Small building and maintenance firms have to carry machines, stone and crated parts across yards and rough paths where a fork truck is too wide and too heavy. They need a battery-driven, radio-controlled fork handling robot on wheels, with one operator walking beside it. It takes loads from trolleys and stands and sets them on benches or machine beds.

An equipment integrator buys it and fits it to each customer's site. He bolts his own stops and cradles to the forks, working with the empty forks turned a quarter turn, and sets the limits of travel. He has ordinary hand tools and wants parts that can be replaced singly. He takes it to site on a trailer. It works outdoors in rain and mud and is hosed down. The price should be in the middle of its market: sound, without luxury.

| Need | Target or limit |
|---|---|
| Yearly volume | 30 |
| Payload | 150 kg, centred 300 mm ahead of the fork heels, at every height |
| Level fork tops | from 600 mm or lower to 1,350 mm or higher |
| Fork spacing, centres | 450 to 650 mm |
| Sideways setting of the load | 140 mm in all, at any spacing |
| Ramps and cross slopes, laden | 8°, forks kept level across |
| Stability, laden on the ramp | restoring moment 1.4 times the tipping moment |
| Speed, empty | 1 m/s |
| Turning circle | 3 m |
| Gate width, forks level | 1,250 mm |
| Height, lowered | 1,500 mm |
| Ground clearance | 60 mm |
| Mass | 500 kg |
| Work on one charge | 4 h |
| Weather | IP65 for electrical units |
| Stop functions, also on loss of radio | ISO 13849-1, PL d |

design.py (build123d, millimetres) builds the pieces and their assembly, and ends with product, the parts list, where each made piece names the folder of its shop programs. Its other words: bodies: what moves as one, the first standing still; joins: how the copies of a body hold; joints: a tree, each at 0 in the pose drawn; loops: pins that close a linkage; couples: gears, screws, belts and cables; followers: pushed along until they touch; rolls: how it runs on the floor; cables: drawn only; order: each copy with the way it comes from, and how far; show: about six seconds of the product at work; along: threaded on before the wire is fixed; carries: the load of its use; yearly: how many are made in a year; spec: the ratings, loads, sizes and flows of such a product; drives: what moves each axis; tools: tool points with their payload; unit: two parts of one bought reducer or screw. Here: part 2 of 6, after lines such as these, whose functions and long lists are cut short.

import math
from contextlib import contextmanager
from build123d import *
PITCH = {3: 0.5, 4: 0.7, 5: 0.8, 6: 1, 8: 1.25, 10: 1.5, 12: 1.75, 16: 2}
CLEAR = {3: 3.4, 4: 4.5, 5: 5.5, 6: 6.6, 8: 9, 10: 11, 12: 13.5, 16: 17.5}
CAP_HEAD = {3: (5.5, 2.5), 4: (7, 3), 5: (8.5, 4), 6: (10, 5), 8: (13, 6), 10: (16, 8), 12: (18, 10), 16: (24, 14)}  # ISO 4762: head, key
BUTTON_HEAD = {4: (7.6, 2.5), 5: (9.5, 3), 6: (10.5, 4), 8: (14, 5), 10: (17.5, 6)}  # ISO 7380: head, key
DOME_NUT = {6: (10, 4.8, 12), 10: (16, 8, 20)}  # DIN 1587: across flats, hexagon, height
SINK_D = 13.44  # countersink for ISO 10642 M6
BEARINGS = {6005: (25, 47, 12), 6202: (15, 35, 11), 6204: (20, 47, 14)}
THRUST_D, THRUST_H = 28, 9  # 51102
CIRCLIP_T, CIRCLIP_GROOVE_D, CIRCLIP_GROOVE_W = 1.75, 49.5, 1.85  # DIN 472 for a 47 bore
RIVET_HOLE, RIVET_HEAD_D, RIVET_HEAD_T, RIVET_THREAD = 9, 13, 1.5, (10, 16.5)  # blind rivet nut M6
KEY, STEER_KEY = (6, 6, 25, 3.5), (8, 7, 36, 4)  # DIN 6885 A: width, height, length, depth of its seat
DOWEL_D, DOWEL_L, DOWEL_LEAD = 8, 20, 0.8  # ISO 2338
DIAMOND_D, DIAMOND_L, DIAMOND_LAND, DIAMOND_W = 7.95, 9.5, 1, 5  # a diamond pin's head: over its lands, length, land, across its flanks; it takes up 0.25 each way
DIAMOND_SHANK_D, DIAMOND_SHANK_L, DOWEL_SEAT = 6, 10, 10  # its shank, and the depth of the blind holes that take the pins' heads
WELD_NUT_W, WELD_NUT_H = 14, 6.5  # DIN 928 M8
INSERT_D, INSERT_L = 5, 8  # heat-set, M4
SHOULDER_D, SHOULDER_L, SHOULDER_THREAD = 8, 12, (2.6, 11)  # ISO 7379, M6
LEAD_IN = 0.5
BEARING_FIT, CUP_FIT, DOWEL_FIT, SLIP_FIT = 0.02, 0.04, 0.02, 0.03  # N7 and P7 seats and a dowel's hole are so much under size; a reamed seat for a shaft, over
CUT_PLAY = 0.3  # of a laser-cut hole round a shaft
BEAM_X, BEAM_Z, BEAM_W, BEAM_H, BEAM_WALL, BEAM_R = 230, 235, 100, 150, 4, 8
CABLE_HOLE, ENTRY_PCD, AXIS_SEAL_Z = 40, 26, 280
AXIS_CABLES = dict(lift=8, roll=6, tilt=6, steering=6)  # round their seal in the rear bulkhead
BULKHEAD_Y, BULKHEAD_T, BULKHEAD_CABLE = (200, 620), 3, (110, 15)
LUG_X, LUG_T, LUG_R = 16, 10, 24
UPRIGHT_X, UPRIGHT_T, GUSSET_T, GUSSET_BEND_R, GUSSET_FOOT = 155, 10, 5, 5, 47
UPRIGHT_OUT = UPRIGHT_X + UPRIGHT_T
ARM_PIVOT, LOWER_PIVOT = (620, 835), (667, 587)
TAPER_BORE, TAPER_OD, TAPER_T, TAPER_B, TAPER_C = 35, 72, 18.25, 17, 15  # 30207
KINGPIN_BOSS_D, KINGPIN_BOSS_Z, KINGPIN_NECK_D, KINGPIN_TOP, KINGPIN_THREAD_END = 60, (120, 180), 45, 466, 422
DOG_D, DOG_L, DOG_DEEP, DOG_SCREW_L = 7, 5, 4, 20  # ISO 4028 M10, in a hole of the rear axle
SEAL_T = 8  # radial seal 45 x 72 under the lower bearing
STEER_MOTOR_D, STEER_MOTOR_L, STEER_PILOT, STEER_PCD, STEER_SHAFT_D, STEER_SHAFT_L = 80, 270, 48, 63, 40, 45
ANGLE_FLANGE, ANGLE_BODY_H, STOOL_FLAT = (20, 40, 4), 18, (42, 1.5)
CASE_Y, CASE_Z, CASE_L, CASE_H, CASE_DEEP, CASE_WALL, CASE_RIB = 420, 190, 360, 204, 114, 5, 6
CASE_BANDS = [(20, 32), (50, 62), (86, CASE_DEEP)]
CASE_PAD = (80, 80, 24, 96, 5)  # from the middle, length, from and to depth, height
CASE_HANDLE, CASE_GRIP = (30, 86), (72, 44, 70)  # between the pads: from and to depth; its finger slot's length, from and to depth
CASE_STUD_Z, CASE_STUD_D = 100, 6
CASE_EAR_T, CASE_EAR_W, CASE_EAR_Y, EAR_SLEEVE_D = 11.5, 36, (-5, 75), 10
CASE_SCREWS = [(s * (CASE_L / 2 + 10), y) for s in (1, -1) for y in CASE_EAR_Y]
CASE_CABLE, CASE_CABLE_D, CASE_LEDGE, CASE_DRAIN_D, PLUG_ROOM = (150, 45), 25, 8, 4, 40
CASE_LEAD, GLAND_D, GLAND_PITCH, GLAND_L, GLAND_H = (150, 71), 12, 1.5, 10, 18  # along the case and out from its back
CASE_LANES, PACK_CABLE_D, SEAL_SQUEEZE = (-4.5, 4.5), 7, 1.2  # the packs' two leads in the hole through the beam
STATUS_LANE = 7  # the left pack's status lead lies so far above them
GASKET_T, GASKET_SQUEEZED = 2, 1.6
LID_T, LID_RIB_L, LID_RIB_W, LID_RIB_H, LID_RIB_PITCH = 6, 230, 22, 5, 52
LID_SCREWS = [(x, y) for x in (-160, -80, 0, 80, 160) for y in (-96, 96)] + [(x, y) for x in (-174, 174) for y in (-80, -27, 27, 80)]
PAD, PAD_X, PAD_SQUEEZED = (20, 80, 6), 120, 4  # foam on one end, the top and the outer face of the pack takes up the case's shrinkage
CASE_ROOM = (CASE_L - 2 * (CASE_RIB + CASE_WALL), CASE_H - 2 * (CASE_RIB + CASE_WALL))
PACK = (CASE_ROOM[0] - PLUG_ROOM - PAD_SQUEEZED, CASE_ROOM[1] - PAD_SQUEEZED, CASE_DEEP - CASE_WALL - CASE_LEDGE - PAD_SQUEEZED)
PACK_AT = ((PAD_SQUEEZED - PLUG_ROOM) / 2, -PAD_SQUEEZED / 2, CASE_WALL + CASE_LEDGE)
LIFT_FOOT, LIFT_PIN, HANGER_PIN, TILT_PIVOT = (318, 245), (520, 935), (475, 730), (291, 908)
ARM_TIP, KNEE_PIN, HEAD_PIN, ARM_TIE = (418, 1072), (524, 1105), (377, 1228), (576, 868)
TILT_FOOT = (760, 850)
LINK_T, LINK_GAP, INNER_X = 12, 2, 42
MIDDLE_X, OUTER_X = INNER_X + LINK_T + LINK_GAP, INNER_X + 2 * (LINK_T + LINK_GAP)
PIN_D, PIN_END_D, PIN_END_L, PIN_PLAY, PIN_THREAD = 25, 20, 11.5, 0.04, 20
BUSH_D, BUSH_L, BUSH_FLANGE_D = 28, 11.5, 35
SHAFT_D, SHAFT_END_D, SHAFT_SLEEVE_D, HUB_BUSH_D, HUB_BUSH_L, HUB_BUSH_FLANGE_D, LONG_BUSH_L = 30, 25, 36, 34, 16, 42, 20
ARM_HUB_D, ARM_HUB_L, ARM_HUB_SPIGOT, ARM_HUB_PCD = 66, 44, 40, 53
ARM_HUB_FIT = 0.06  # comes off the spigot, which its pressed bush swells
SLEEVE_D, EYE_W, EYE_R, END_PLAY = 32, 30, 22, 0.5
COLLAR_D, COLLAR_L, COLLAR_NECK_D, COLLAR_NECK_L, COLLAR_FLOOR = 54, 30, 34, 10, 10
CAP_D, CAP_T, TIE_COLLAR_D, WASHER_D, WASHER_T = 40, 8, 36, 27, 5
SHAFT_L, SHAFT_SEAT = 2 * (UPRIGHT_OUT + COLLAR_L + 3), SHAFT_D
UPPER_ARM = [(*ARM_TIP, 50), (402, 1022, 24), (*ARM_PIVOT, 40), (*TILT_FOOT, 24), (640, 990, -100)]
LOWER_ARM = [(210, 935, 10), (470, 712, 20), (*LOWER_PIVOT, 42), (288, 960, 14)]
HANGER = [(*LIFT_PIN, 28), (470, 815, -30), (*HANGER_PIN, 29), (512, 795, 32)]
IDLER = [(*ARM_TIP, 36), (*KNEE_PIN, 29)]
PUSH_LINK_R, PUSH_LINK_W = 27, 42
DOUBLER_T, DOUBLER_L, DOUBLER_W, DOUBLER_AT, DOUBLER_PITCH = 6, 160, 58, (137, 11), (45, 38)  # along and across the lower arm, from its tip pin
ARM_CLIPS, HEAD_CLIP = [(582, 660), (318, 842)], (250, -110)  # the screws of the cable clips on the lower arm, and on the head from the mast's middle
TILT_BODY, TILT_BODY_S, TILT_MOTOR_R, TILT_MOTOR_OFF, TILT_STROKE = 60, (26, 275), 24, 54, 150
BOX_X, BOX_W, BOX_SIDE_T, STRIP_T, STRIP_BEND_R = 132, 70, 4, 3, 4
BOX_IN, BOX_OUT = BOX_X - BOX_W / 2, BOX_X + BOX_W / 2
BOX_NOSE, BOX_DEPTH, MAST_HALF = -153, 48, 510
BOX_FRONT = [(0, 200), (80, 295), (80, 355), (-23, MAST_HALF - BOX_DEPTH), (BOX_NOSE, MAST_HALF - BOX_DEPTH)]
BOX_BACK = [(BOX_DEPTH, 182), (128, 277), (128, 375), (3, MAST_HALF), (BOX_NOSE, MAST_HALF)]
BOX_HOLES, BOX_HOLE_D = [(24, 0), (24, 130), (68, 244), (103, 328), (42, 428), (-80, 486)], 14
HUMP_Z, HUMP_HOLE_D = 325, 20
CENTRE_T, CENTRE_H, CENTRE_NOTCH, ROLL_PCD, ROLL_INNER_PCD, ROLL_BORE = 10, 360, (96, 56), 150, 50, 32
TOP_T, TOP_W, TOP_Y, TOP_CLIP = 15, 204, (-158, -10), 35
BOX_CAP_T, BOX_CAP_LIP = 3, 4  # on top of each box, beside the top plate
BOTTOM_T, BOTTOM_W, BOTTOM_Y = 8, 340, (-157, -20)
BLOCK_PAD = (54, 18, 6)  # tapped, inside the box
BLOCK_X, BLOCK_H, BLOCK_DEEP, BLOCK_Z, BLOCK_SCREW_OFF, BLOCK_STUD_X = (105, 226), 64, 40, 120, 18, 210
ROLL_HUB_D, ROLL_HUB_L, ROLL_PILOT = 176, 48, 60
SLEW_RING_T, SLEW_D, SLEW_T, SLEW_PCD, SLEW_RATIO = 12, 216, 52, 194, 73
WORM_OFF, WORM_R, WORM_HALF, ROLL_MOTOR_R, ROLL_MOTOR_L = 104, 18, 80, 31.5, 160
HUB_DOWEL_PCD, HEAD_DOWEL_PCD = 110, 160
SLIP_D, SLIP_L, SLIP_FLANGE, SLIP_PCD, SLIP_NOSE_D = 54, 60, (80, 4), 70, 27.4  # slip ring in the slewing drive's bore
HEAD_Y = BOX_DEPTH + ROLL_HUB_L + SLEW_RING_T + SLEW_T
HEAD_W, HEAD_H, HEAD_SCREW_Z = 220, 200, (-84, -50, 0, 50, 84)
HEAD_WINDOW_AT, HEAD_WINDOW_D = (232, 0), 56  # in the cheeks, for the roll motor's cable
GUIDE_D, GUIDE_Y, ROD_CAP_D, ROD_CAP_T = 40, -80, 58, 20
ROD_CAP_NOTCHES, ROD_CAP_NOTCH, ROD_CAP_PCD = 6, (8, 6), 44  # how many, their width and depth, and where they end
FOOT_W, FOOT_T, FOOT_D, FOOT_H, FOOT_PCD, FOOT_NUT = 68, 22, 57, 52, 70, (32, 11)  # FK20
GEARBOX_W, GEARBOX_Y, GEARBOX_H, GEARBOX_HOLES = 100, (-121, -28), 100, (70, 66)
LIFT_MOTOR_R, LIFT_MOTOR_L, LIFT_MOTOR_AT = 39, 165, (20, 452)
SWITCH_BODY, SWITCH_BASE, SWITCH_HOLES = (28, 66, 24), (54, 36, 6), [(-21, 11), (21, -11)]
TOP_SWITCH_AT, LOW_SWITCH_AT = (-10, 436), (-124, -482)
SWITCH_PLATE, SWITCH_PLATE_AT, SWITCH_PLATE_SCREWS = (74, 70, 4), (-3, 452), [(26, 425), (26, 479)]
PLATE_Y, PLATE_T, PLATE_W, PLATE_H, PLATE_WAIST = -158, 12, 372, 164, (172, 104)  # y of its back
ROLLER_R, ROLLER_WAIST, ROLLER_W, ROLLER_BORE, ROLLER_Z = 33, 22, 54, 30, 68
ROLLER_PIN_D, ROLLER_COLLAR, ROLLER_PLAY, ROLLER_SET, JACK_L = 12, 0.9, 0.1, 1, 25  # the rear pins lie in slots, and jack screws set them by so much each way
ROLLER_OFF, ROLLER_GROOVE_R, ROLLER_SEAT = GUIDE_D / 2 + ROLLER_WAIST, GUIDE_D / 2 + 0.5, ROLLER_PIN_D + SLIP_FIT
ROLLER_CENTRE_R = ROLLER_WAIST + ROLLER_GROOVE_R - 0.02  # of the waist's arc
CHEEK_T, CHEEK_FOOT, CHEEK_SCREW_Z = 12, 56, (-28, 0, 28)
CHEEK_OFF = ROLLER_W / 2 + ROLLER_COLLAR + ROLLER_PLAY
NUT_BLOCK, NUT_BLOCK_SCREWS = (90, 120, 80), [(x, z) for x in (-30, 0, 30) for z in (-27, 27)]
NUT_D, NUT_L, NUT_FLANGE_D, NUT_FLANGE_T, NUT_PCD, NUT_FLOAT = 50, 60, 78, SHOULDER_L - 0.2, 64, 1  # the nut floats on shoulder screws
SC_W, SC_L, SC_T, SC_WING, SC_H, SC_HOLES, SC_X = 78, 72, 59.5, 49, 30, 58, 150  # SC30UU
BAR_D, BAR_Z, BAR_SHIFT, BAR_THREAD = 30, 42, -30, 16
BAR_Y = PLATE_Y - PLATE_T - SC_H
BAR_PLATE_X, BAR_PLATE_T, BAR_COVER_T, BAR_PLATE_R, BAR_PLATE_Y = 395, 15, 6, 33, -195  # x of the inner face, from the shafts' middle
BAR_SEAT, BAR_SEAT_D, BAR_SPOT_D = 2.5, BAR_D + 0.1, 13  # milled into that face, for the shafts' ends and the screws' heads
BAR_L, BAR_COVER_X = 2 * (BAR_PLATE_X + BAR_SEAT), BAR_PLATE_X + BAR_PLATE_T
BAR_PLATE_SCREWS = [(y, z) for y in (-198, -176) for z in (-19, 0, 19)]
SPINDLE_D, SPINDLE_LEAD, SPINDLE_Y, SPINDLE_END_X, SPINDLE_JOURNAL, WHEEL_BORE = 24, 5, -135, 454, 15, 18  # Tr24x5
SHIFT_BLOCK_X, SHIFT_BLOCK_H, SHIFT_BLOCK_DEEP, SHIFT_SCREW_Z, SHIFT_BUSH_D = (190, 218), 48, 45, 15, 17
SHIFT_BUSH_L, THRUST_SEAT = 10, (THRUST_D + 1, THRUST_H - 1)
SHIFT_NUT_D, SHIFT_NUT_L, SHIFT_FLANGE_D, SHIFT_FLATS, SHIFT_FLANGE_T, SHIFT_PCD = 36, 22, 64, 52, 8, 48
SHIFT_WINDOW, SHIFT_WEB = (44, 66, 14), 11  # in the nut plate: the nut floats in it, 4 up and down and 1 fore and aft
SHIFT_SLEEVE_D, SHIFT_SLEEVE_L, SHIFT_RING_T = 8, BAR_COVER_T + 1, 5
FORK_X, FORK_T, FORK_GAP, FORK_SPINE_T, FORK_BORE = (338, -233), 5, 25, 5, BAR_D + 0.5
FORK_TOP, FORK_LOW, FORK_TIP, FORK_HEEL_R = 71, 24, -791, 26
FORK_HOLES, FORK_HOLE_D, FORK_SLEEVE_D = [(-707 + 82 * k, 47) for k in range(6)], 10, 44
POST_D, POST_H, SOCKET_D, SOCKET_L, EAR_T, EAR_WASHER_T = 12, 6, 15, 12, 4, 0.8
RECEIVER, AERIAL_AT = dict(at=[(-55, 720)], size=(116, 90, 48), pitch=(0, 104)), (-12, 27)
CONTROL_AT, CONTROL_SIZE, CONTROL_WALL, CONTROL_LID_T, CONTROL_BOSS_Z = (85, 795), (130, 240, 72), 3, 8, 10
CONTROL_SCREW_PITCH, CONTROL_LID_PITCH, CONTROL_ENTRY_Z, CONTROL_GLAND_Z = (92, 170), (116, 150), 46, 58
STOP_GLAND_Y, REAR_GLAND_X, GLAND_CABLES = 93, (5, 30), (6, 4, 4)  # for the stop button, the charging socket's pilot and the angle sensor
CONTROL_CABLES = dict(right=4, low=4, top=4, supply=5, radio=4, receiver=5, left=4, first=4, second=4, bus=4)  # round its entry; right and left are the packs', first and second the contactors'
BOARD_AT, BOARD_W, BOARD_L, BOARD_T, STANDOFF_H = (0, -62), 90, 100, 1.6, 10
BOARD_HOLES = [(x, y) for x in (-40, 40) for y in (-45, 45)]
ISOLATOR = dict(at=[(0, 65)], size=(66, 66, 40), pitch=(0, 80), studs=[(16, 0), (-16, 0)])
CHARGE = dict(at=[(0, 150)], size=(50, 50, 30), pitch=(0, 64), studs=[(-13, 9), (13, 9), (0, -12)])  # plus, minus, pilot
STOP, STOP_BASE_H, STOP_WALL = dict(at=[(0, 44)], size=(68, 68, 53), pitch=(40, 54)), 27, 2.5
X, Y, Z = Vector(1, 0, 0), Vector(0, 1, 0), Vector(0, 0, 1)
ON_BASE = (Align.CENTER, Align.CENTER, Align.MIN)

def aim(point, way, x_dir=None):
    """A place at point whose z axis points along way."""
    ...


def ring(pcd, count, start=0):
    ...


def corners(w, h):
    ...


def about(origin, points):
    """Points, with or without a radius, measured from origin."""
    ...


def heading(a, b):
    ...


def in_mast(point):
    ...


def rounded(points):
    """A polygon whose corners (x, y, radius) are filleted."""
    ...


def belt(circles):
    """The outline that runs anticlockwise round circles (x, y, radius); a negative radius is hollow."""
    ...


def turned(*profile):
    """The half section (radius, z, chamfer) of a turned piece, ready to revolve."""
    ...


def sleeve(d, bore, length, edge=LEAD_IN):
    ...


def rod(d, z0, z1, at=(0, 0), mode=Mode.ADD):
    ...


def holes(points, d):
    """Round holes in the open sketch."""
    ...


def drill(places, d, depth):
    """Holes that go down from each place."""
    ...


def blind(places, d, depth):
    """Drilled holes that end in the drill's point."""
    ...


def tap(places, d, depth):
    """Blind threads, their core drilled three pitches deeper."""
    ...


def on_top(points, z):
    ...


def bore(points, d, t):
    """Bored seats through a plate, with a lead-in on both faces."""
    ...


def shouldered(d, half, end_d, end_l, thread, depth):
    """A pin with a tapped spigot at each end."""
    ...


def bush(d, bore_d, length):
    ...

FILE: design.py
# ================================================================ battery cases
def make_battery_case():
    """A guard round the sealed pack. Printed on its back, so the bands, pads and handle rise at 45 degrees."""
    inner, rim = (CASE_L - 2 * CASE_RIB, CASE_H - 2 * CASE_RIB), CASE_DEEP - GASKET_SQUEEZED
    (off, length, start, stop, high), (grip_l, grip_low, grip_top) = CASE_PAD, CASE_GRIP
    wall, crown, pack_end = inner[1] / 2, CASE_H / 2 + high, PACK_AT[0] + PACK[0] / 2
    with BuildPart() as case:
        with BuildSketch():
            RectangleRounded(*inner, 6)
        extrude(amount=rim)
        for low, top in CASE_BANDS:
            with BuildSketch(Plane.XY.offset(low - CASE_RIB)):
                RectangleRounded(*inner, 6)
            with BuildSketch(Plane.XY.offset(low)):
                RectangleRounded(CASE_L, CASE_H, 6 + CASE_RIB)
            loft()
            with BuildSketch(Plane.XY.offset(low)):
                RectangleRounded(CASE_L, CASE_H, 6 + CASE_RIB)
            extrude(amount=min(top, rim) - low)
        for x, (low, top) in ((-off, (start, stop)), (off, (start, stop)), (0, CASE_HANDLE)):  # two pads, and the carrying handle between them
            with BuildSketch(Plane.YZ.offset(x)):
                Polygon((wall, low - crown + wall), (crown, low), (crown, top), (wall, top), align=None)
            extrude(amount=length / 2, both=True)
        with Locations(*[(s * off + length * (k - 3) / 8, crown, 0) for s in (1, -1) for k in range(7)]):  # grooves in the pads
            Box(4, 3, CASE_DEEP, align=ON_BASE, mode=Mode.SUBTRACT)
        with Locations(*[(s * off, crown, start + (stop - start) * (k + 1) / 8) for s in (1, -1) for k in range(7)]):  # and vees across them
            Box(length, 1.8, 1.8, rotation=(45, 0, 0), mode=Mode.SUBTRACT)
        with BuildSketch(Plane.YZ):  # finger slot
            Polygon((wall, grip_low), (crown, grip_low), (crown, grip_top), (wall, grip_top - crown + wall), align=None)
        extrude(amount=grip_l / 2, both=True, mode=Mode.SUBTRACT)
        with Locations(*[aim((math.copysign(CASE_L / 2, x), y, CASE_STUD_Z), X * x) for x, y in LID_SCREWS if abs(x) > inner[0] / 2 - 1]):  # studs on the rim's ends
            Cone(CASE_STUD_D / 2, CASE_STUD_D / 4, CASE_STUD_D / 4, align=ON_BASE)
        with BuildSketch():  # ears
            with Locations(*[(0, y) for y in CASE_EAR_Y]):
                RectangleRounded(2 * (CASE_SCREWS[0][0] + EAR_SLEEVE_D), CASE_EAR_W, EAR_SLEEVE_D)
            holes(CASE_SCREWS, EAR_SLEEVE_D + 0.4)
        extrude(amount=CASE_EAR_T)
        with Locations(*on_top(CASE_SCREWS, 0)):  # room for the rivet nuts' heads
            add(Solid.revolve(turned((0, 0), (RIVET_HEAD_D / 2 + 0.7, 0), (RIVET_HEAD_D / 2 + 0.7, RIVET_HEAD_T), (0, RIVET_HEAD_T + RIVET_HEAD_D / 2 + 0.7)), 360, Axis.Z), mode=Mode.SUBTRACT)
        with BuildSketch(Plane.XY.offset(CASE_WALL)):
            RectangleRounded(*CASE_ROOM, 2)
        extrude(amount=CASE_DEEP, mode=Mode.SUBTRACT)
        with Locations(*[(PACK_AT[0] + x, 0, CASE_WALL) for x in (-PAD_X, 0, PAD_X)]):  # ledges under the pack
            Box(CASE_WALL, CASE_ROOM[1] - 20, CASE_LEDGE, align=ON_BASE)
        with Locations(*[(pack_end + CASE_WALL / 2, s * (CASE_ROOM[1] / 2 - 8), CASE_WALL) for s in (1, -1)]):  # stops that keep the plug's room free
            Box(CASE_WALL, 16, PACK[2], align=ON_BASE)
        drill([aim((CASE_LEAD[0], wall, CASE_LEAD[1]), Y)], GLAND_D + 0.4, CASE_WALL)
        drill([aim((s * CASE_CABLE[0], -wall, CASE_WALL + CASE_LEDGE / 2), -Y) for s in (1, -1)], CASE_DRAIN_D, CASE_WALL)
        drill(on_top([CASE_CABLE], CASE_WALL), CASE_CABLE_D, CASE_WALL)
        blind(on_top(LID_SCREWS, rim), INSERT_D, INSERT_L + 3)
    return case.part


def make_lid_gasket():
    """Drawn as it is before the lid squeezes it by a fifth."""
    with BuildPart() as gasket:
        with BuildSketch():
            RectangleRounded(CASE_L, CASE_H, 6 + CASE_RIB)
            RectangleRounded(*CASE_ROOM, 2, mode=Mode.SUBTRACT)
            holes(LID_SCREWS, CLEAR[4])
        extrude(amount=GASKET_T)
    return gasket.part


def make_case_lid():
    with BuildPart() as lid:
        with BuildSketch():
            RectangleRounded(CASE_L, CASE_H, 6 + CASE_RIB)
            holes(LID_SCREWS, CLEAR[4])
        extrude(amount=LID_T)
        with BuildSketch(Plane.XY.offset(LID_T)):
            with GridLocations(0, LID_RIB_PITCH, 1, 3):
                SlotOverall(LID_RIB_L, LID_RIB_W)
        extrude(amount=LID_RIB_H, taper=45)
    return lid.part


# ================================================================ linkage
def arm_hub_holes():
    holes(ring(ARM_HUB_PCD, 4), CLEAR[6])


def make_upper_arm():
    """The tie pins make a stiff pair of the two plates, so the hub's seat is bored with theirs."""
    with BuildPart() as arm:
        with BuildSketch():
            add(belt(about(ARM_PIVOT, UPPER_ARM)))
            arm_hub_holes()
        extrude(amount=LINK_T)
        bore([(0, 0)], ARM_HUB_SPIGOT, LINK_T)
        bore(about(ARM_PIVOT, [LIFT_PIN, ARM_TIP]), BUSH_D, LINK_T)
        bore(about(ARM_PIVOT, [ARM_TIE, TILT_FOOT]), PIN_END_D, LINK_T)
    return arm.part


DOUBLER_PLACE = Pos(*TILT_PIVOT) * Rot(0, 0, heading(TILT_PIVOT, HANGER_PIN)) * Pos(*DOUBLER_AT)
DOUBLER_HOLES = [(DOUBLER_PITCH[0] * (i - 1.5), DOUBLER_PITCH[1] * (j - 0.5)) for i in range(4) for j in range(2)]
DOUBLER_SCREWS = [tuple((DOUBLER_PLACE * Pos(*p)).position)[:2] for p in DOUBLER_HOLES]


def make_lower_arm():
    with BuildPart() as arm:
        with BuildSketch():
            add(belt(about(LOWER_PIVOT, LOWER_ARM)))
            holes([(0, 0)], ARM_HUB_SPIGOT + CUT_PLAY)
            arm_hub_holes()
            holes(about(LOWER_PIVOT, DOUBLER_SCREWS), CLEAR[6])
            holes(about(LOWER_PIVOT, ARM_CLIPS), 5)
        extrude(amount=LINK_T)
        bore(about(LOWER_PIVOT, [TILT_PIVOT, HANGER_PIN]), PIN_END_D, LINK_T)
    return arm.part


def make_doubler():
    with BuildPart() as plate:
        with BuildSketch():
            RectangleRounded(DOUBLER_L, DOUBLER_W, 10)
            holes(DOUBLER_HOLES, 6)
        extrude(amount=DOUBLER_T)
    return plate.part


def make_hanger():
    with BuildPart() as link:
        with BuildSketch():
            add(belt(about(LIFT_PIN, HANGER)))
        extrude(amount=LINK_T)
        bore([(0, 0)], PIN_END_D, LINK_T)
        bore(about(LIFT_PIN, [HANGER_PIN]), BUSH_D, LINK_T)
    return link.part


def make_idler():
    with BuildPart() as link:
        with BuildSketch():
            add(belt(about(ARM_TIP, IDLER)))
        extrude(amount=LINK_T)
        bore(about(ARM_TIP, [ARM_TIP, KNEE_PIN]), PIN_END_D, LINK_T)
    return link.part


def make_push_link():
    half = math.dist(KNEE_PIN, HEAD_PIN) / 2
    with BuildPart() as link:
        with BuildSketch():
            waist = PUSH_LINK_W / 2 + 200
            add(belt([(-half, 0, PUSH_LINK_R), (0, -waist, -200), (half, 0, PUSH_LINK_R), (0, waist, -200)]))
        extrude(amount=LINK_T)
        bore([(-half, 0), (half, 0)], BUSH_D, LINK_T)
        bore([(0, 0)], PIN_END_D, LINK_T)
    return link.part


def make_head_cheek():
    front, low, top = HEAD_Y + LINK_T, in_mast(TILT_PIVOT), in_mast(HEAD_PIN)
    with BuildPart() as cheek:
        with BuildSketch():
            add(belt([(front, -HEAD_H / 2, 0), (*low, 35), (360, -30, -75), (*top, 30), (front, HEAD_H / 2, 0)]))
            holes([HEAD_WINDOW_AT], HEAD_WINDOW_D)
            holes([HEAD_CLIP], 5)
        extrude(amount=LINK_T)
        bore([low], BUSH_D, LINK_T)
        bore([top], PIN_END_D, LINK_T)
        tap([aim((front, z, LINK_T / 2), -X) for z in HEAD_SCREW_Z], 6, 18)
    return cheek.part


HEAD_SCREWS = [(s * (MIDDLE_X + LINK_T / 2), z) for s in (1, -1) for z in HEAD_SCREW_Z]
SLEW_HOLES = ring(SLEW_PCD, 12)
SLEW_SCREWS = [(x, z) for x, z in SLEW_HOLES if abs(x) > OUTER_X]  # those outside the cheeks, where a straight key reaches them
HEAD_DOWELS, HUB_DOWELS, SLIP_SCREWS = ring(HEAD_DOWEL_PCD, 2, 90), ring(HUB_DOWEL_PCD, 2), ring(SLIP_PCD, 4, 45)


def dowel_holes(points):
    """Reamed, for the round dowel and the diamond pin's shank."""
    for point, d in zip(points, (DOWEL_D, DIAMOND_SHANK_D)):
        holes([point], d - DOWEL_FIT)


def make_head_plate():
    with BuildPart() as plate:
        with BuildSketch():
            RectangleRounded(HEAD_W, HEAD_H, 12)
            holes([(0, 0)], ROLL_PILOT)
            holes(SLEW_SCREWS, CLEAR[8])
            dowel_holes(HEAD_DOWELS)
            holes(SLIP_SCREWS, 4)
        extrude(amount=LINK_T)
        with Locations(*on_top(HEAD_SCREWS, LINK_T)):
            CounterSinkHole(CLEAR[6] / 2, SINK_D / 2, counter_sink_angle=90)
    return plate.part


def make_arm_hub():
    r, spigot, seat = ARM_HUB_D / 2, (ARM_HUB_SPIGOT - ARM_HUB_FIT) / 2, HUB_BUSH_D / 2
    with BuildPart() as hub:
        revolve(turned((seat, -PIN_END_L, LEAD_IN), (spigot, -PIN_END_L, LEAD_IN), (spigot, 0), (r, 0, LEAD_IN), (r, ARM_HUB_L - 14, 1), (r - 7, ARM_HUB_L - 14), (r - 7, ARM_HUB_L, 1), (seat, ARM_HUB_L, LEAD_IN)), Axis.Z)
        tap([aim((x, y, 0), -Z) for x, y in ring(ARM_HUB_PCD, 4)], 6, 16)
    return hub.part


def make_main_shaft():
    """Quenched and tempered, chromed bar, f7; its ends are turned down for the collars."""
    half = [(SHAFT_D / 2, UPRIGHT_OUT - END_PLAY, 1), (SHAFT_END_D / 2, UPRIGHT_OUT - END_PLAY), (SHAFT_END_D / 2, SHAFT_L / 2, 1), (0, SHAFT_L / 2)]
    with BuildPart() as shaft:
        revolve(turned(*[(r, -z, *c) for r, z, *c in half[::-1]], *half), Axis.Z)
    return shaft.part


COLLAR_SCREWS = [aim((x, y, COLLAR_L / 2), (x, y, 0)) for x, y in ring(COLLAR_D, 4, 90)[:2]]


def make_shaft_collar():
    with BuildPart() as collar:
        revolve(sleeve(COLLAR_D, SHAFT_END_D + 0.1, COLLAR_L, 1), Axis.Z)
        drill(COLLAR_SCREWS, 8, COLLAR_D / 2)
    return collar.part


def sleeve_start(layer):
    return layer + LINK_T + ARM_HUB_L + (HUB_BUSH_D - SHAFT_D) / 2 + END_PLAY


def make_upper_sleeve():
    return bush(SHAFT_SLEEVE_D, SHAFT_D + 0.5, UPRIGHT_X - sleeve_start(INNER_X))


def make_lower_sleeve():
    return bush(SHAFT_SLEEVE_D, SHAFT_D + 0.5, UPRIGHT_X - sleeve_start(OUTER_X))


def make_eye_spacer():
    return bush(SLEEVE_D, PIN_D + 0.5, INNER_X - EYE_W / 2 - END_PLAY)


def link_pin(layer):
    """Ground 25 mm bar; the plates of that layer are clamped against its shoulders."""
    return shouldered(PIN_D, layer, PIN_END_D - PIN_PLAY, PIN_END_L, 10, PIN_THREAD)


def make_tie_pin():
    return link_pin(INNER_X)


def make_link_pin():
    return link_pin(MIDDLE_X)


def make_tilt_pin():
    return link_pin(OUTER_X)


def make_stub_pin():
    """z = 0 is the shoulder that the lower arm is clamped to."""
    head, end = MIDDLE_X - OUTER_X - END_PLAY, (PIN_END_D - PIN_PLAY) / 2
    with BuildPart() as pin:
        revolve(turned((5, head - 4), (SLEEVE_D / 2, head - 4, LEAD_IN), (SLEEVE_D / 2, head), (PIN_D / 2, head), (PIN_D / 2, 0, LEAD_IN), (end, 0), (end, PIN_END_L, LEAD_IN), (5, PIN_END_L)), Axis.Z)
    return pin.part


def plain_pin(d, half, thread, depth):
    """Ground bar, tapped at both ends."""
    with BuildPart() as pin:
        revolve(turned((0, -half), (d / 2, -half, 1), (d / 2, half, 1), (0, half)), Axis.Z)
        tap([aim(Z * half * s, Z * s) for s in (1, -1)], thread, depth)
    return pin.part


def make_foot_pin():
    return plain_pin(PIN_D, LUG_X + LUG_T, 10, 17)


def make_pin_collar():
    top = COLLAR_L + COLLAR_NECK_L
    with BuildPart() as collar:
        revolve(turned((CLEAR[10] / 2, 0), (COLLAR_D / 2, 0, 1), (COLLAR_D / 2, COLLAR_L, 2), (COLLAR_NECK_D / 2, COLLAR_L), (COLLAR_NECK_D / 2, top, 1), (9, top, LEAD_IN), (9, COLLAR_FLOOR), (CLEAR[10] / 2, COLLAR_FLOOR)), Axis.Z)
        blind(COLLAR_SCREWS, 8, 10)  # for a pin spanner
    return collar.part


def make_tie_collar():
    with BuildPart() as collar:
        revolve(turned((CLEAR[10] / 2, 0), (TIE_COLLAR_D / 2, 0, 1), (TIE_COLLAR_D / 2, COLLAR_L, 1), (9, COLLAR_L, LEAD_IN), (9, COLLAR_FLOOR), (CLEAR[10] / 2, COLLAR_FLOOR)), Axis.Z)
    return collar.part


def make_pin_cap():
    return bush(CAP_D, CLEAR[10], CAP_T)


# ================================================================ mast
def whole(half):
    """A side line of the mast, from its foot to its top."""
    return [(y, -z) for y, z in half[::-1]] + half


def bent_line(path, t):
    """Both faces of a strip along path, as corners with radii; t is its thickness to the left."""
    spots, near, far = [Vector(*p) for p in path], [], []
    for k, p in enumerate(spots):
        u = (p - spots[k - 1] if k else spots[1] - p).normalized()
        v = (spots[k + 1] - p).normalized() if k < len(spots) - 1 else u
        turn = u.cross(v).Z * t
        other = p + Z.cross(u + v) * t / (1 + u.dot(v))
        radii = (0, 0) if abs(turn) < 1e-9 else (STRIP_BEND_R + abs(t), STRIP_BEND_R) if turn > 0 else (STRIP_BEND_R, STRIP_BEND_R + abs(t))
        near.append((p.X, p.Y, radii[0]))
        far.append((other.X, other.Y, radii[1]))
    return near, far


FRONT_LINES, BACK_LINES = bent_line(whole(BOX_FRONT), -STRIP_T), bent_line(whole(BOX_BACK), STRIP_T)
LOW_SWITCH_SCREWS = [(LOW_SWITCH_AT[0] + u, LOW_SWITCH_AT[1] + v) for u, v in SWITCH_HOLES]


def make_mast_side():
    with BuildPart() as plate:
        with BuildSketch():
            add(rounded(BACK_LINES[0] + FRONT_LINES[0][::-1]))
            holes({(y, s * z) for y, z in BOX_HOLES for s in (1, -1)}, BOX_HOLE_D)
            holes(LOW_SWITCH_SCREWS, 4)
        extrude(amount=BOX_SIDE_T)
    return plate.part

def mast_strip(lines, back):
    """The back strip locates the guide rod, which passes the front one with room: the mast is welded on two mandrels in these holes."""
    with BuildPart() as strip:
        with BuildSketch(Plane.YZ):
            add(rounded(lines[0] + lines[1][::-1]))
        extrude(amount=BOX_W / 2 - BOX_SIDE_T, both=True)
        drill([Pos(0, GUIDE_Y, MAST_HALF)], GUIDE_D + (2 * CUT_PLAY if back else 3), 2 * MAST_HALF)
        drill([aim((0, BOX_BACK[1][0], s * HUMP_Z), Y) for s in (1, -1)], HUMP_HOLE_D, BOX_DEPTH)
        if back:
            drill([aim((x, BOX_DEPTH, z), Y) for x, z in corners(2 * BLOCK_SCREW_OFF, 2 * BLOCK_Z)], CLEAR[6], STRIP_T)
    return strip.part


def make_mast_front_strip():
    return mast_strip(FRONT_LINES, False)


def make_mast_back_strip():
    return mast_strip(BACK_LINES, True)


def make_block_pad():
    with BuildPart() as pad:
        with BuildSketch():
            RectangleRounded(*BLOCK_PAD[:2], 3)
            holes([(s * BLOCK_SCREW_OFF, 0) for s in (1, -1)], 6)
        extrude(amount=BLOCK_PAD[2])
    return pad.part


def make_centre_plate():
    with BuildPart() as plate:
        with BuildSketch():
            Rectangle(2 * BOX_IN, CENTRE_H)
            with Locations((0, CENTRE_H / 2), (0, -CENTRE_H / 2)):
                RectangleRounded(CENTRE_NOTCH[0], 2 * CENTRE_NOTCH[1], 8, mode=Mode.SUBTRACT)
            holes([(0, 0)], ROLL_BORE)
            holes(ring(ROLL_PCD, 8), CLEAR[8])
            holes(ring(ROLL_INNER_PCD, 8), CLEAR[5])
            dowel_holes(HUB_DOWELS)
        extrude(amount=CENTRE_T)
    return plate.part


GEARBOX_SCREWS = [(x, sum(GEARBOX_Y) / 2 + y) for x, y in corners(*GEARBOX_HOLES)]
FOOT_SCREWS = [(x, GUIDE_Y + y) for x, y in ring(FOOT_PCD, 4, 45)]


def make_top_plate():
    (front, back), x = TOP_Y, TOP_W / 2
    with BuildPart() as plate:
        with BuildSketch():
            add(rounded([(-x, front, 4), (x - TOP_CLIP, front, 4), (x, front + TOP_CLIP, 4), (x, back, 4), (-x, back, 4)]))
            holes(GEARBOX_SCREWS, CLEAR[8])
        extrude(amount=TOP_T)
    return plate.part


def make_box_cap():
    """x from the middle of its box, outward."""
    inner, outer, front, back = TOP_W / 2 - BOX_X, BOX_W / 2 + BOX_CAP_LIP, BOX_NOSE - BOX_CAP_LIP, BOX_BACK[3][0] + BOX_CAP_LIP
    with BuildPart() as plate:
        with BuildSketch():
            add(rounded([(inner, front, 2), (outer, front, 4), (outer, back, 4), (inner, back, 2)]))
            holes([(0, GUIDE_Y)], GUIDE_D + 2 * CUT_PLAY)
        extrude(amount=BOX_CAP_T)
    return plate.part


def make_bottom_plate():
    with BuildPart() as plate:
        with BuildSketch():
            with Locations((0, sum(BOTTOM_Y) / 2)):
                RectangleRounded(BOTTOM_W, BOTTOM_Y[1] - BOTTOM_Y[0], 4)
            holes([(s * BOX_X, GUIDE_Y) for s in (1, -1)], GUIDE_D + CUT_PLAY)
            holes(FOOT_SCREWS, 6)
        extrude(amount=BOTTOM_T)
    return plate.part


TOP_SWITCH_SCREWS = [(TOP_SWITCH_AT[0] - u, TOP_SWITCH_AT[1] - v) for u, v in SWITCH_HOLES]


def make_switch_plate():
    """Sketched as (x, z) of the mast; it carries the top switch on the gearbox."""
    with BuildPart() as plate:
        with BuildSketch():
            with Locations(SWITCH_PLATE_AT):
                RectangleRounded(*SWITCH_PLATE[:2], 6)
            holes(SWITCH_PLATE_SCREWS, CLEAR[5])
            holes(TOP_SWITCH_SCREWS, 4)
        extrude(amount=SWITCH_PLATE[2])
    return plate.part


def make_side_block():
    """x as on the mast; it stands on the face that meets the mast."""
    with BuildPart() as block:
        with BuildSketch():
            with Locations((sum(BLOCK_X) / 2, 0)):
                RectangleRounded(BLOCK_X[1] - BLOCK_X[0], BLOCK_H, 5)
            holes([(BOX_X + s * BLOCK_SCREW_OFF, 0) for s in (1, -1)], CLEAR[6])
        extrude(amount=BLOCK_DEEP)
        tap([aim((BLOCK_STUD_X, 0, 0), -Z)], 8, 16)
    return block.part


def make_roll_hub():
    with BuildPart() as hub:
        revolve(turned((ROLL_BORE / 2, 3, 1), (ROLL_BORE / 2 + 3, 3), (ROLL_BORE / 2 + 3, 0), (ROLL_HUB_D / 2, 0, 1), (ROLL_HUB_D / 2, ROLL_HUB_L, 1), (ROLL_PILOT / 2 - 0.03, ROLL_HUB_L), (ROLL_PILOT / 2 - 0.03, ROLL_HUB_L + 5, 1), (ROLL_BORE / 2, ROLL_HUB_L + 5, 1)), Axis.Z)
        drill(on_top(ring(ROLL_PCD, 8), ROLL_HUB_L), CLEAR[8], ROLL_HUB_L)
        tap([aim((x, y, 0), -Z) for x, y in ring(ROLL_INNER_PCD, 8)], 5, 13)
        drill(on_top(HUB_DOWELS[:1], ROLL_HUB_L), DOWEL_D + SLIP_FIT, ROLL_HUB_L)
        blind([aim((*HUB_DOWELS[1], 0), -Z)], DOWEL_D + SLIP_FIT, DOWEL_SEAT)
    return hub.part


def ground_bar(d, length, thread):
    """Hard chromed, ground bar, chamfered and tapped at both ends."""
    with BuildPart() as bar:
        revolve(turned((0, 0), (d / 2, 0, LEAD_IN), (d / 2, length, LEAD_IN), (0, length)), Axis.Z)
        tap([Pos(0, 0, length), aim((0, 0, 0), -Z)], thread, 2 * thread)
    return bar.part


def make_guide_rod():
    """Shorter than the frame, so that its caps clamp the frame once the carriage has set the rods parallel."""
    return ground_bar(GUIDE_D, 2 * MAST_HALF + BOTTOM_T + BOX_CAP_T - 2 * END_PLAY, 12)


def make_rod_cap():
    with BuildPart() as cap:
        revolve(turned((CLEAR[12] / 2, 0), (ROD_CAP_D / 2, 0, LEAD_IN), (ROD_CAP_D / 2, ROD_CAP_T, 1), (10, ROD_CAP_T, LEAD_IN), (10, ROD_CAP_T / 2), (CLEAR[12] / 2, ROD_CAP_T / 2)), Axis.Z)
        with BuildSketch(Plane.XY.offset(ROD_CAP_T)):  # notches for a hook spanner
            with PolarLocations(ROD_CAP_D / 2, ROD_CAP_NOTCHES):
                SlotCenterToCenter(ROD_CAP_D - ROD_CAP_PCD, ROD_CAP_NOTCH[0])
        extrude(amount=-ROD_CAP_NOTCH[1], mode=Mode.SUBTRACT)
    return cap.part


# ================================================================ carriage and forks
SC_PLACES = corners(2 * SC_X, 2 * BAR_Z)
SC_SCREWS = [(x + u, z + v) for x, z in SC_PLACES for u, v in corners(SC_HOLES, SC_HOLES)]
INNER_CHEEK_SCREWS = [(s * (BOX_X - CHEEK_OFF - CHEEK_T / 2), z) for s in (1, -1) for z in CHEEK_SCREW_Z]
SUNK_SCREWS = [(s * (BOX_X + CHEEK_OFF + CHEEK_T / 2), z) for s in (1, -1) for z in CHEEK_SCREW_Z]
SHIFT_SCREWS = [(sum(SHIFT_BLOCK_X) / 2, s * SHIFT_SCREW_Z) for s in (1, -1)]
ROLLER_PLACES = [(GUIDE_Y + y, z) for y, z in corners(2 * ROLLER_OFF, 2 * ROLLER_Z)]


def make_carriage_plate():
    x, z, tab, (u, v) = PLATE_W / 2, PLATE_H / 2, SHIFT_BLOCK_H / 2, (size / 2 for size in PLATE_WAIST)
    top = [(x, z, 3), (u, z, 3), (u, v, 8), (-u, v, 8), (-u, z, 3), (-x, z, 3)]
    with BuildPart() as plate:
        with BuildSketch():
            add(rounded([*[(-a, -b, r) for a, b, r in top], (x, -tab, 1), (SHIFT_BLOCK_X[1], -tab, 3), (SHIFT_BLOCK_X[1], tab, 3), (x, tab, 1), *top]))
            holes(SC_SCREWS, CLEAR[8])
            holes(INNER_CHEEK_SCREWS + NUT_BLOCK_SCREWS, CLEAR[6])
        extrude(amount=PLATE_T)
        with Locations(*on_top(SUNK_SCREWS + SHIFT_SCREWS, PLATE_T)):
            CounterSinkHole(CLEAR[6] / 2, SINK_D / 2, counter_sink_angle=90)
    return plate.part


def make_roller_cheek():
    low_front, top_front, low_back, top_back = [(*p, ROLLER_R) for p in ROLLER_PLACES]
    with BuildPart() as cheek:
        with BuildSketch():
            add(belt([(PLATE_Y, -CHEEK_FOOT, 0), low_front, (GUIDE_Y, -ROLLER_Z - 50, -28), low_back, (30, 0, -55), top_back, (GUIDE_Y, ROLLER_Z + 50, -28), top_front, (PLATE_Y, CHEEK_FOOT, 0)]))
            holes(ROLLER_PLACES[:2], ROLLER_SEAT)
            with Locations(*ROLLER_PLACES[2:]):
                SlotCenterToCenter(2 * ROLLER_SET, ROLLER_PIN_D + CUT_PLAY, mode=Mode.SUBTRACT)
        extrude(amount=CHEEK_T)
        drill([aim((y + ROLLER_R, z, CHEEK_T / 2), X) for y, z in ROLLER_PLACES[2:]], 6, ROLLER_R)
        tap([aim((PLATE_Y, z, CHEEK_T / 2), -X) for z in CHEEK_SCREW_Z], 6, 16)
    return cheek.part


def make_roller():
    d, width, half = BEARINGS[6202][1] - BEARING_FIT, BEARINGS[6202][2], ROLLER_W / 2
    with BuildPart() as roller:
        revolve(turned((d / 2, -half, LEAD_IN), (ROLLER_R, -half, 1), (ROLLER_R, half, 1), (d / 2, half, LEAD_IN), (d / 2, half - width), (ROLLER_BORE / 2, half - width), (ROLLER_BORE / 2, width - half), (d / 2, width - half)), Axis.Z)
        Torus(ROLLER_CENTRE_R, ROLLER_GROOVE_R, mode=Mode.SUBTRACT)
    return roller.part


def make_roller_pin():
    return plain_pin(ROLLER_PIN_D, CHEEK_OFF + CHEEK_T - END_PLAY, 6, 13)


def make_roller_bush():
    """One is pressed into each bearing of a roller. They meet in its middle, at z = 0, so the pin's screws don't load the balls."""
    r, half, inner = BEARINGS[6202][0] / 2 + 0.005, ROLLER_W / 2, ROLLER_PIN_D / 2 + 0.05
    with BuildPart() as part:
        revolve(turned((inner, 0, 0.3), (r, 0, 0.3), (r, half), (r + 2.5, half), (r + 2.5, half + ROLLER_COLLAR, 0.3), (inner, half + ROLLER_COLLAR, 0.3)), Axis.Z)
    return part.part


def make_nut_block():
    """Origin on the screw's axis, at the face that the nut's flange bears on."""
    (w, deep, h), front = NUT_BLOCK, PLATE_Y - GUIDE_Y
    with BuildPart() as block:
        with BuildSketch():
            add(rounded([(-w / 2, front), (w / 2, front), (w / 2, front + deep), (-w / 2, front + deep)]))
        extrude(amount=h)
        bore([(0, 0)], NUT_D + 2 * NUT_FLOAT, h)
        tap([aim((x, y, 0), -Z) for x, y in ring(NUT_PCD, 4, 45)], 6, 16)
        tap([aim((x, front, h / 2 + z), -Y) for x, z in NUT_BLOCK_SCREWS], 6, 16)
    return block.part


def make_spindle_block():
    """Origin on the spindle's axis; a thrust bearing lies in each face, the radial bush between them."""
    front, t = PLATE_Y - SPINDLE_Y, SHIFT_BLOCK_X[1] - SHIFT_BLOCK_X[0]
    with BuildPart() as block:
        with BuildSketch():
            add(rounded([(front, -SHIFT_BLOCK_H / 2), (front + SHIFT_BLOCK_DEEP, -SHIFT_BLOCK_H / 2, 10), (front + SHIFT_BLOCK_DEEP, SHIFT_BLOCK_H / 2, 10), (front, SHIFT_BLOCK_H / 2)]))
        extrude(amount=t)
        drill([Pos(0, 0, t), aim((0, 0, 0), -Z)], *THRUST_SEAT)
        with Locations((0, 0, THRUST_SEAT[1])):
            bore([(0, 0)], SHIFT_BUSH_D, t - 2 * THRUST_SEAT[1])
        tap([aim((front, z, t / 2), -X) for _, z in SHIFT_SCREWS], 6, 16)
    return block.part


def make_cross_shaft():
    """Its ends are ground square and to one length, so that the end plates don't bow the pair."""
    return ground_bar(BAR_D, BAR_L, BAR_THREAD)


BAR_PLACES = [(BAR_Y, -BAR_Z), (BAR_Y, BAR_Z)]
BAR_PLATE_OUTLINE = [(BAR_PLATE_Y, z, BAR_PLATE_R) for _, z in BAR_PLACES]
SHIFT_NUT_SCREWS = [(y, z) for y, z in ring(SHIFT_PCD, 8) if abs(z) > 1]  # three above the spindle and three below


def end_plate(t):
    with BuildPart() as plate:
        with BuildSketch():
            add(belt(BAR_PLATE_OUTLINE))
            holes(BAR_PLACES, CLEAR[BAR_THREAD])
            holes(BAR_PLATE_SCREWS, CLEAR[6])
        extrude(amount=t)
    return plate.part


def make_shaft_plate():
    """The M16 screws draw the shafts' ends into its bare seats with 100 kN each, so that shafts and plates twist and bend as one frame.
    Under 150 kg the forks droop 1.1 and 0.4 degrees as set, and 1.9 at full spread."""
    with BuildPart() as plate:
        add(end_plate(BAR_PLATE_T))
        drill(on_top(BAR_PLACES, BAR_PLATE_T), BAR_SEAT_D, BAR_SEAT)
        chamfer([edge for edge in plate.edges().filter_by(GeomType.CIRCLE).group_by(Axis.Z)[-1] if math.isclose(2 * edge.radius, BAR_SEAT_D)], LEAD_IN)
        drill(on_top(BAR_PLATE_SCREWS, BAR_PLATE_T), BAR_SPOT_D, BAR_SEAT)
    return plate.part


def make_end_cover():
    return end_plate(BAR_COVER_T)


def make_nut_plate():
    """The laden frame moves its window up to 2.1 off the spindle; the nut stays on the spindle and takes only the push along it."""
    w, h, r = SHIFT_WINDOW
    with BuildPart() as plate:
        with BuildSketch():
            add(belt([BAR_PLATE_OUTLINE[0], *[(SPINDLE_Y + w / 2 - r, s * (h / 2 - r), r + SHIFT_WEB) for s in (-1, 1)], BAR_PLATE_OUTLINE[1]]))
            holes(BAR_PLACES, CLEAR[BAR_THREAD])
            holes(BAR_PLATE_SCREWS, CLEAR[6])
            with Locations((SPINDLE_Y, 0)):
                RectangleRounded(w, h, r, mode=Mode.SUBTRACT)
        extrude(amount=BAR_COVER_T)
    return plate.part


def make_nut_ring():
    """Screwed to the shift nut's flange over six sleeves, which leave the nut plate free between the two."""
    with BuildPart() as plate:
        with BuildSketch():
            Circle(SHIFT_FLANGE_D / 2)
            Rectangle(SHIFT_FLATS, SHIFT_FLANGE_D, mode=Mode.INTERSECT)
            holes([(0, 0)], SHIFT_NUT_D + 2 * CUT_PLAY)
            holes(SHIFT_NUT_SCREWS, 5)
        extrude(amount=SHIFT_RING_T)
    return plate.part


FORK_BACK, FORK_SPINE_TIP = BAR_Y + FORK_HEEL_R, FORK_TIP + 15


def make_fork_cheek():
    with BuildPart() as cheek:
        with BuildSketch():
            add(belt([(FORK_TIP + 8, 54, 8), (-752, FORK_LOW + 6, 6), (-328, FORK_LOW - 15, -15), (BAR_Y, -BAR_Z, FORK_HEEL_R), (FORK_BACK - 8, FORK_TOP - 8, 8), (FORK_SPINE_TIP, FORK_TOP, 0)]))
            holes(BAR_PLACES, FORK_BORE)
            holes(FORK_HOLES, FORK_HOLE_D)
        extrude(amount=FORK_T)
    return cheek.part


def make_fork_spine():
    with BuildPart() as spine:
        Box(FORK_GAP, FORK_BACK - 8 - FORK_SPINE_TIP, FORK_SPINE_T, align=(Align.CENTER, Align.MIN, Align.MAX))
    return spine.part


def make_fork_sleeve():
    with BuildPart() as part:
        revolve(sleeve(FORK_SLEEVE_D, FORK_BORE, FORK_GAP), Axis.Z)
        drill([aim((FORK_SLEEVE_D / 2, 0, FORK_GAP / 2), X)], 6, FORK_SLEEVE_D / 2)
    return part.part


def make_control_board():
    with BuildPart() as board:
        with BuildSketch():
            Rectangle(BOARD_W, BOARD_L)
            holes(BOARD_HOLES, 3.2)
        extrude(amount=BOARD_T)
    return board.part


# ================================================================ standard parts
SOCKETS = {  # where the cables plug into the bought units
    "Drive motor cover": [aim((60, 32, -26), X)],
    "Tilt actuator": [aim((0, -TILT_MOTOR_OFF, TILT_BODY_S[0]), -Z)],
    "Steering motor": [aim((0, 9 - STEER_MOTOR_D / 2, STEER_MOTOR_L - 20), -Y)],
    "Angle sensor": [Pos(0, 0, ANGLE_BODY_H)],
    "Roll motor": [aim((ROLL_MOTOR_R - 2, 0, ROLL_MOTOR_L - 30), X)],
    "Lift motor": [aim((LIFT_MOTOR_R, 0, LIFT_MOTOR_L - 45), X)],
    "Limit switch": [aim((0, -SWITCH_BODY[1] / 2, SWITCH_BASE[2] + SWITCH_BODY[2] / 2), -Y)],
    "Radio receiver": [aim((x, -RECEIVER["size"][1] / 2, RECEIVER["size"][2] / 2), -Y) for x in (25, -25)],
    "Stop box": [aim((0, -STOP["size"][1] / 2, STOP_BASE_H / 2), -Y)],
    "Isolator": [aim((x, y, 0), -Z) for x, y in ISOLATOR["studs"]],
    "Charge socket": [aim((x, y, 0), -Z) for x, y in CHARGE["studs"]],
    "Slip ring": [Pos(x, y, SLIP_FLANGE[1]) for x, y in ring(34, 3, 90)],
    "Control box": [aim((-CONTROL_SIZE[0] / 2 - 1, STOP_GLAND_Y, CONTROL_GLAND_Z), -X), *[aim((x, CONTROL_SIZE[1] / 2 + 1, CONTROL_GLAND_Z), Y) for x in REAR_GLAND_X]],
}


def sockets(piece):
    with Locations(*[place * Pos(0, 0, -4) for place in SOCKETS[piece]]):
        Cylinder(SOCKET_D / 2, SOCKET_L + 4, align=ON_BASE)


def socket(top, key, depth):
    with Locations((0, 0, top)):
        add(Solid.extrude(Face(Wire.make_polygon(ring(key / math.cos(math.pi / 6), 6))), (0, 0, -depth)), mode=Mode.SUBTRACT)


def shank(d, length):
    return [(0, -length), (d / 2, -length, 0.6 * min(PITCH[d], 1)), (d / 2, 0)]


def cap_screw(d, length):
    head, key = CAP_HEAD[d]
    with BuildPart() as screw:
        revolve(turned(*shank(d, length), (head / 2, 0), (head / 2, d, d / 10), (0, d)), Axis.Z)
        socket(d, key, 0.55 * d)
    return screw.part


def button_screw(d, length):
    (head, key), high = BUTTON_HEAD[d], 0.55 * d
    with BuildPart() as screw:
        with BuildSketch(Plane.XZ):
            with BuildLine():
                Polyline((0.2 * head, high), (0, high), (0, -length), (d / 2, -length), (d / 2, 0), (head / 2, 0), (head / 2, 0.15 * high))
                RadiusArc((head / 2, 0.15 * high), (0.2 * head, high), -0.55 * head)
            make_face()
        revolve(axis=Axis.Z)
        socket(high, key, 0.55 * high)
    return screw.part


def sunk_screw(length):
    with BuildPart() as screw:
        revolve(turned(*shank(6, length)[:2], (3, 3 - SINK_D / 2), (SINK_D / 2, 0), (0, 0)), Axis.Z)
        socket(0, 4, 2.5)
    return screw.part


def set_screw(d, length):
    with BuildPart() as screw:
        revolve(turned(*shank(d, length), (0, 0)), Axis.Z)
        socket(0, d / 2, 0.6 * d)
    return screw.part


def make_dog_screw():
    with BuildPart() as screw:
        revolve(turned((0, -DOG_SCREW_L), (DOG_D / 2 - 0.05, -DOG_SCREW_L), (DOG_D / 2 - 0.05, DOG_L - DOG_SCREW_L), (5, DOG_L - DOG_SCREW_L, 0.6), (5, 0), (0, 0)), Axis.Z)
        socket(0, 5, 6)
    return screw.part


def make_shoulder_screw():
    """Its shoulder seats on z = 0."""
    (neck, end), r, top = SHOULDER_THREAD, SHOULDER_D / 2, SHOULDER_L + 5.5
    with BuildPart() as screw:
        revolve(turned(*shank(6, end)[:2], (3, -neck), (2.3, -neck), (2.3, 0), (r, 0), (r, SHOULDER_L), (6.5, SHOULDER_L), (6.5, top, 0.6), (0, top)), Axis.Z)
        socket(top, 4, 3.3)
    return screw.part


def make_weld_nut():
    with BuildPart() as nut:
        with BuildSketch():
            RectangleRounded(WELD_NUT_W, WELD_NUT_W, 1.5)
            Circle(4, mode=Mode.SUBTRACT)
        extrude(amount=WELD_NUT_H)
    return nut.part


def make_insert():
    with BuildPart() as insert:
        rod(INSERT_D, -INSERT_L, 0)
        rod(4, -INSERT_L, 0, mode=Mode.SUBTRACT)
    return insert.part


def make_dowel():
    with BuildPart() as pin:
        revolve(turned((0, 0), (DOWEL_D / 2, 0, DOWEL_LEAD), (DOWEL_D / 2, DOWEL_L, DOWEL_LEAD), (0, DOWEL_L)), Axis.Z)
    return pin.part


def make_diamond_pin():
    """The second pin of a pair. Its head is relieved along x, which points at the round dowel, so it only clocks. Its shoulder and the floor of its hole keep it captive."""
    with BuildPart() as pin:
        revolve(turned((0, -DIAMOND_SHANK_L), (DIAMOND_SHANK_D / 2, -DIAMOND_SHANK_L, DOWEL_LEAD), (DIAMOND_SHANK_D / 2, 0), (DIAMOND_D / 2, 0), (DIAMOND_D / 2, DIAMOND_L, DOWEL_LEAD), (0, DIAMOND_L)), Axis.Z)
        with BuildSketch():
            Polygon((DIAMOND_W / 2, 0), (DIAMOND_LAND / 2, -DIAMOND_D / 2), (DOWEL_D, -DIAMOND_D / 2), (DOWEL_D, DIAMOND_D / 2), (DIAMOND_LAND / 2, DIAMOND_D / 2), align=None)
            mirror(about=Plane.YZ)
        extrude(amount=DIAMOND_L, mode=Mode.SUBTRACT)
    return pin.part


def dome_nut(d):
    flats, hexagon, high = DOME_NUT[d]
    r = 0.475 * flats
    with BuildPart() as nut:
        with BuildSketch():
            RegularPolygon(flats / 2, 6, major_radius=False)
        extrude(amount=hexagon)
        rod(2 * r, hexagon, high)
        fillet(nut.edges().sort_by(Axis.Z)[-1], r - 0.3)
        rod(d, 0, 1.2 * d, mode=Mode.SUBTRACT)
    return nut.part


def nylon_nut(d, flats, hexagon, high):
    with BuildPart() as nut:
        with BuildSketch():
            RegularPolygon(flats / 2, 6, major_radius=False)
        extrude(amount=hexagon)
        rod(0.94 * flats, hexagon, high)
        fillet(nut.edges().sort_by(Axis.Z)[-1], 1.5)
        rod(d, 0, high, mode=Mode.SUBTRACT)
    return nut.part


def make_rivet_nut():
    """Its neck folds behind the wall when it is set; drawn unfolded"""
    neck, end = RIVET_THREAD
    with BuildPart() as nut:
        revolve(turned((3, -end), (RIVET_HOLE / 2, -end, 0.4), (RIVET_HOLE / 2, 0), (RIVET_HEAD_D / 2, 0), (RIVET_HEAD_D / 2, RIVET_HEAD_T), (3.6, RIVET_HEAD_T), (3.6, -neck), (3, -neck)), Axis.Z)
    return nut.part


def make_bore_circlip():
    r, width, gap = CIRCLIP_GROOVE_D / 2, 4.4, 7.3
    lugs = [(s * (gap / 2 + 2.5), 4.8 - r) for s in (1, -1)]
    with BuildPart() as clip:
        with BuildSketch():
            Circle(r)
            holes([(0, -0.2 * width)], 2 * r - 1.6 * width)
            with Locations(*lugs):
                Circle(2.8)
            Rectangle(gap, 2 * r, align=(Align.CENTER, Align.MAX), mode=Mode.SUBTRACT)
            holes(lugs, 2.5)
        extrude(amount=CIRCLIP_T)
    return clip.part


def plain_ring(d, bore_d, length):
    with BuildPart() as part:
        revolve(sleeve(d, bore_d, length, 0), Axis.Z)
    return part.part


def race(number):
    d, outside, _ = BEARINGS[number]
    return d + 0.32 * (outside - d)


def inner_ring(number):
    return plain_ring(race(number), BEARINGS[number][0], BEARINGS[number][2])


def outer_ring(number):
    return plain_ring(BEARINGS[number][1], race(number) + 0.5, BEARINGS[number][2])


def make_taper_cup():
    """Its back lies on z = 0."""
    with BuildPart() as cup:
        revolve(turned((29, 0), (TAPER_OD / 2, 0, 1), (TAPER_OD / 2, TAPER_C), (32.75, TAPER_C)), Axis.Z)
    return cup.part


def make_taper_cone():
    """Inner ring, with the rollers as their envelope."""
    with BuildPart() as cone:
        revolve(turned((TAPER_BORE / 2, TAPER_T - TAPER_B), (23, TAPER_T - TAPER_B), (29.7, 3), (32.6, 14.6), (26, TAPER_T), (TAPER_BORE / 2, TAPER_T)), Axis.Z)
    return cone.part


def make_kingpin_seal():
    """The lip faces the bearing."""
    r, shaft = (TAPER_OD - CUP_FIT) / 2, KINGPIN_NECK_D / 2
    with BuildPart() as seal:
        revolve(turned((shaft + 0.6, 0), (r, 0), (r, SEAL_T, 0.8), (r - 2, SEAL_T), (r - 2, 2), (shaft + 3, 2), (shaft + 3, SEAL_T - 2), (shaft, SEAL_T - 2), (shaft, SEAL_T - 3)), Axis.Z)
    return seal.part


def lock_nut(d, thread, t):
    with BuildPart() as nut:
        revolve(sleeve(d, thread, t), Axis.Z)
        with PolarLocations(d / 2, 4):
            Box(4, 5, t, align=ON_BASE, mode=Mode.SUBTRACT)
    return nut.part


def flanged_bush(d, outside, length, flange_d):
    wall = (outside - d) / 2
    with BuildPart() as part:
        revolve(turned((d / 2 + 0.025, wall - length), (outside / 2, wall - length, 0.4), (outside / 2, 0), (flange_d / 2, 0), (flange_d / 2, wall), (d / 2 + 0.025, wall)), Axis.Z)
    return part.part


def make_thrust_washer():
    """The housing washer of the 51102."""
    return plain_ring(THRUST_D, SPINDLE_JOURNAL + 1, 0.3 * THRUST_H)


def make_thrust_race():
    """The shaft washer, with balls and cage as their envelope."""
    with BuildPart() as part:
        revolve(turned((SPINDLE_JOURNAL / 2 + 1, 0.3 * THRUST_H), (THRUST_D / 2 - 0.5, 0.3 * THRUST_H), (THRUST_D / 2 - 0.5, 0.7 * THRUST_H), (THRUST_D / 2, 0.7 * THRUST_H), (THRUST_D / 2, THRUST_H),
                       (SPINDLE_JOURNAL / 2, THRUST_H), (SPINDLE_JOURNAL / 2, 0.7 * THRUST_H), (SPINDLE_JOURNAL / 2 + 1, 0.7 * THRUST_H)), Axis.Z)
    return part.part


def key_slot(place, key, mode):
    w, h, length, _ = key
    with Locations(place):
        add(Solid.extrude(belt([(0, s * (length - w) / 2, w / 2) for s in (1, -1)]), (0, 0, h)), mode=mode)


def parallel_key(key):
    with BuildPart() as part:
        key_slot(Pos(), key, Mode.ADD)
    return part.part


def keyway(d, z0, z1, key=KEY):
    w, h, _, seat = key
    with Locations((0, 0, z0)):
        Box(d / 2 + h - seat + 0.3, w + 0.02, z1 - z0, align=(Align.MIN, Align.CENTER, Align.MIN), mode=Mode.SUBTRACT)


def grommet(hole, bore_d, t):
    r, inner, lip, mouth = hole / 2, bore_d / 2, hole / 2 + min(2, hole / 16), 0.8 if bore_d else 0
    with BuildPart() as part:
        revolve(turned((inner, -2, mouth), (lip, -2, 0.8), (lip, 0), (r, 0), (r, t), (lip, t), (lip, t + 2, 0.8), (inner, t + 2, mouth)), Axis.Z)
    return part.part


def make_grommet():
    return grommet(CABLE_HOLE, CABLE_HOLE - 8, BULKHEAD_T)


def make_blind_grommet():
    return grommet(CABLE_HOLE, 0, BULKHEAD_T)


def cable_seal(hole, t, cables):
    """Slit to each of its holes (diameter, place), which grip the cables."""
    with BuildPart() as seal:
        add(grommet(hole, 0, t))
        for d, at in cables:
            rod(d, -2, t + 2, at, Mode.SUBTRACT)
    return seal.part


AXIS_PLACES, ENTRY_PLACES = dict(zip(AXIS_CABLES, ring(ENTRY_PCD, len(AXIS_CABLES), 45))), dict(zip(CONTROL_CABLES, ring(ENTRY_PCD, len(CONTROL_CABLES))))


def make_bulkhead_seal():
    return cable_seal(CABLE_HOLE, BULKHEAD_T, zip(AXIS_CABLES.values(), AXIS_PLACES.values()))


def make_entry_seal():
    return cable_seal(CABLE_HOLE, CONTROL_WALL, zip(CONTROL_CABLES.values(), ENTRY_PLACES.values()))


def case_seal(*more):
    """Larger than its hole, which squeezes it round the cables."""
    return cable_seal(CASE_CABLE_D + 2 * SEAL_SQUEEZE, BEAM_WALL + CASE_WALL, [*[(PACK_CABLE_D, (x, 0)) for x in CASE_LANES], *more])


def make_case_seal():
    return case_seal()


def make_left_case_seal():
    return case_seal((CONTROL_CABLES["left"], (0, STATUS_LANE)))
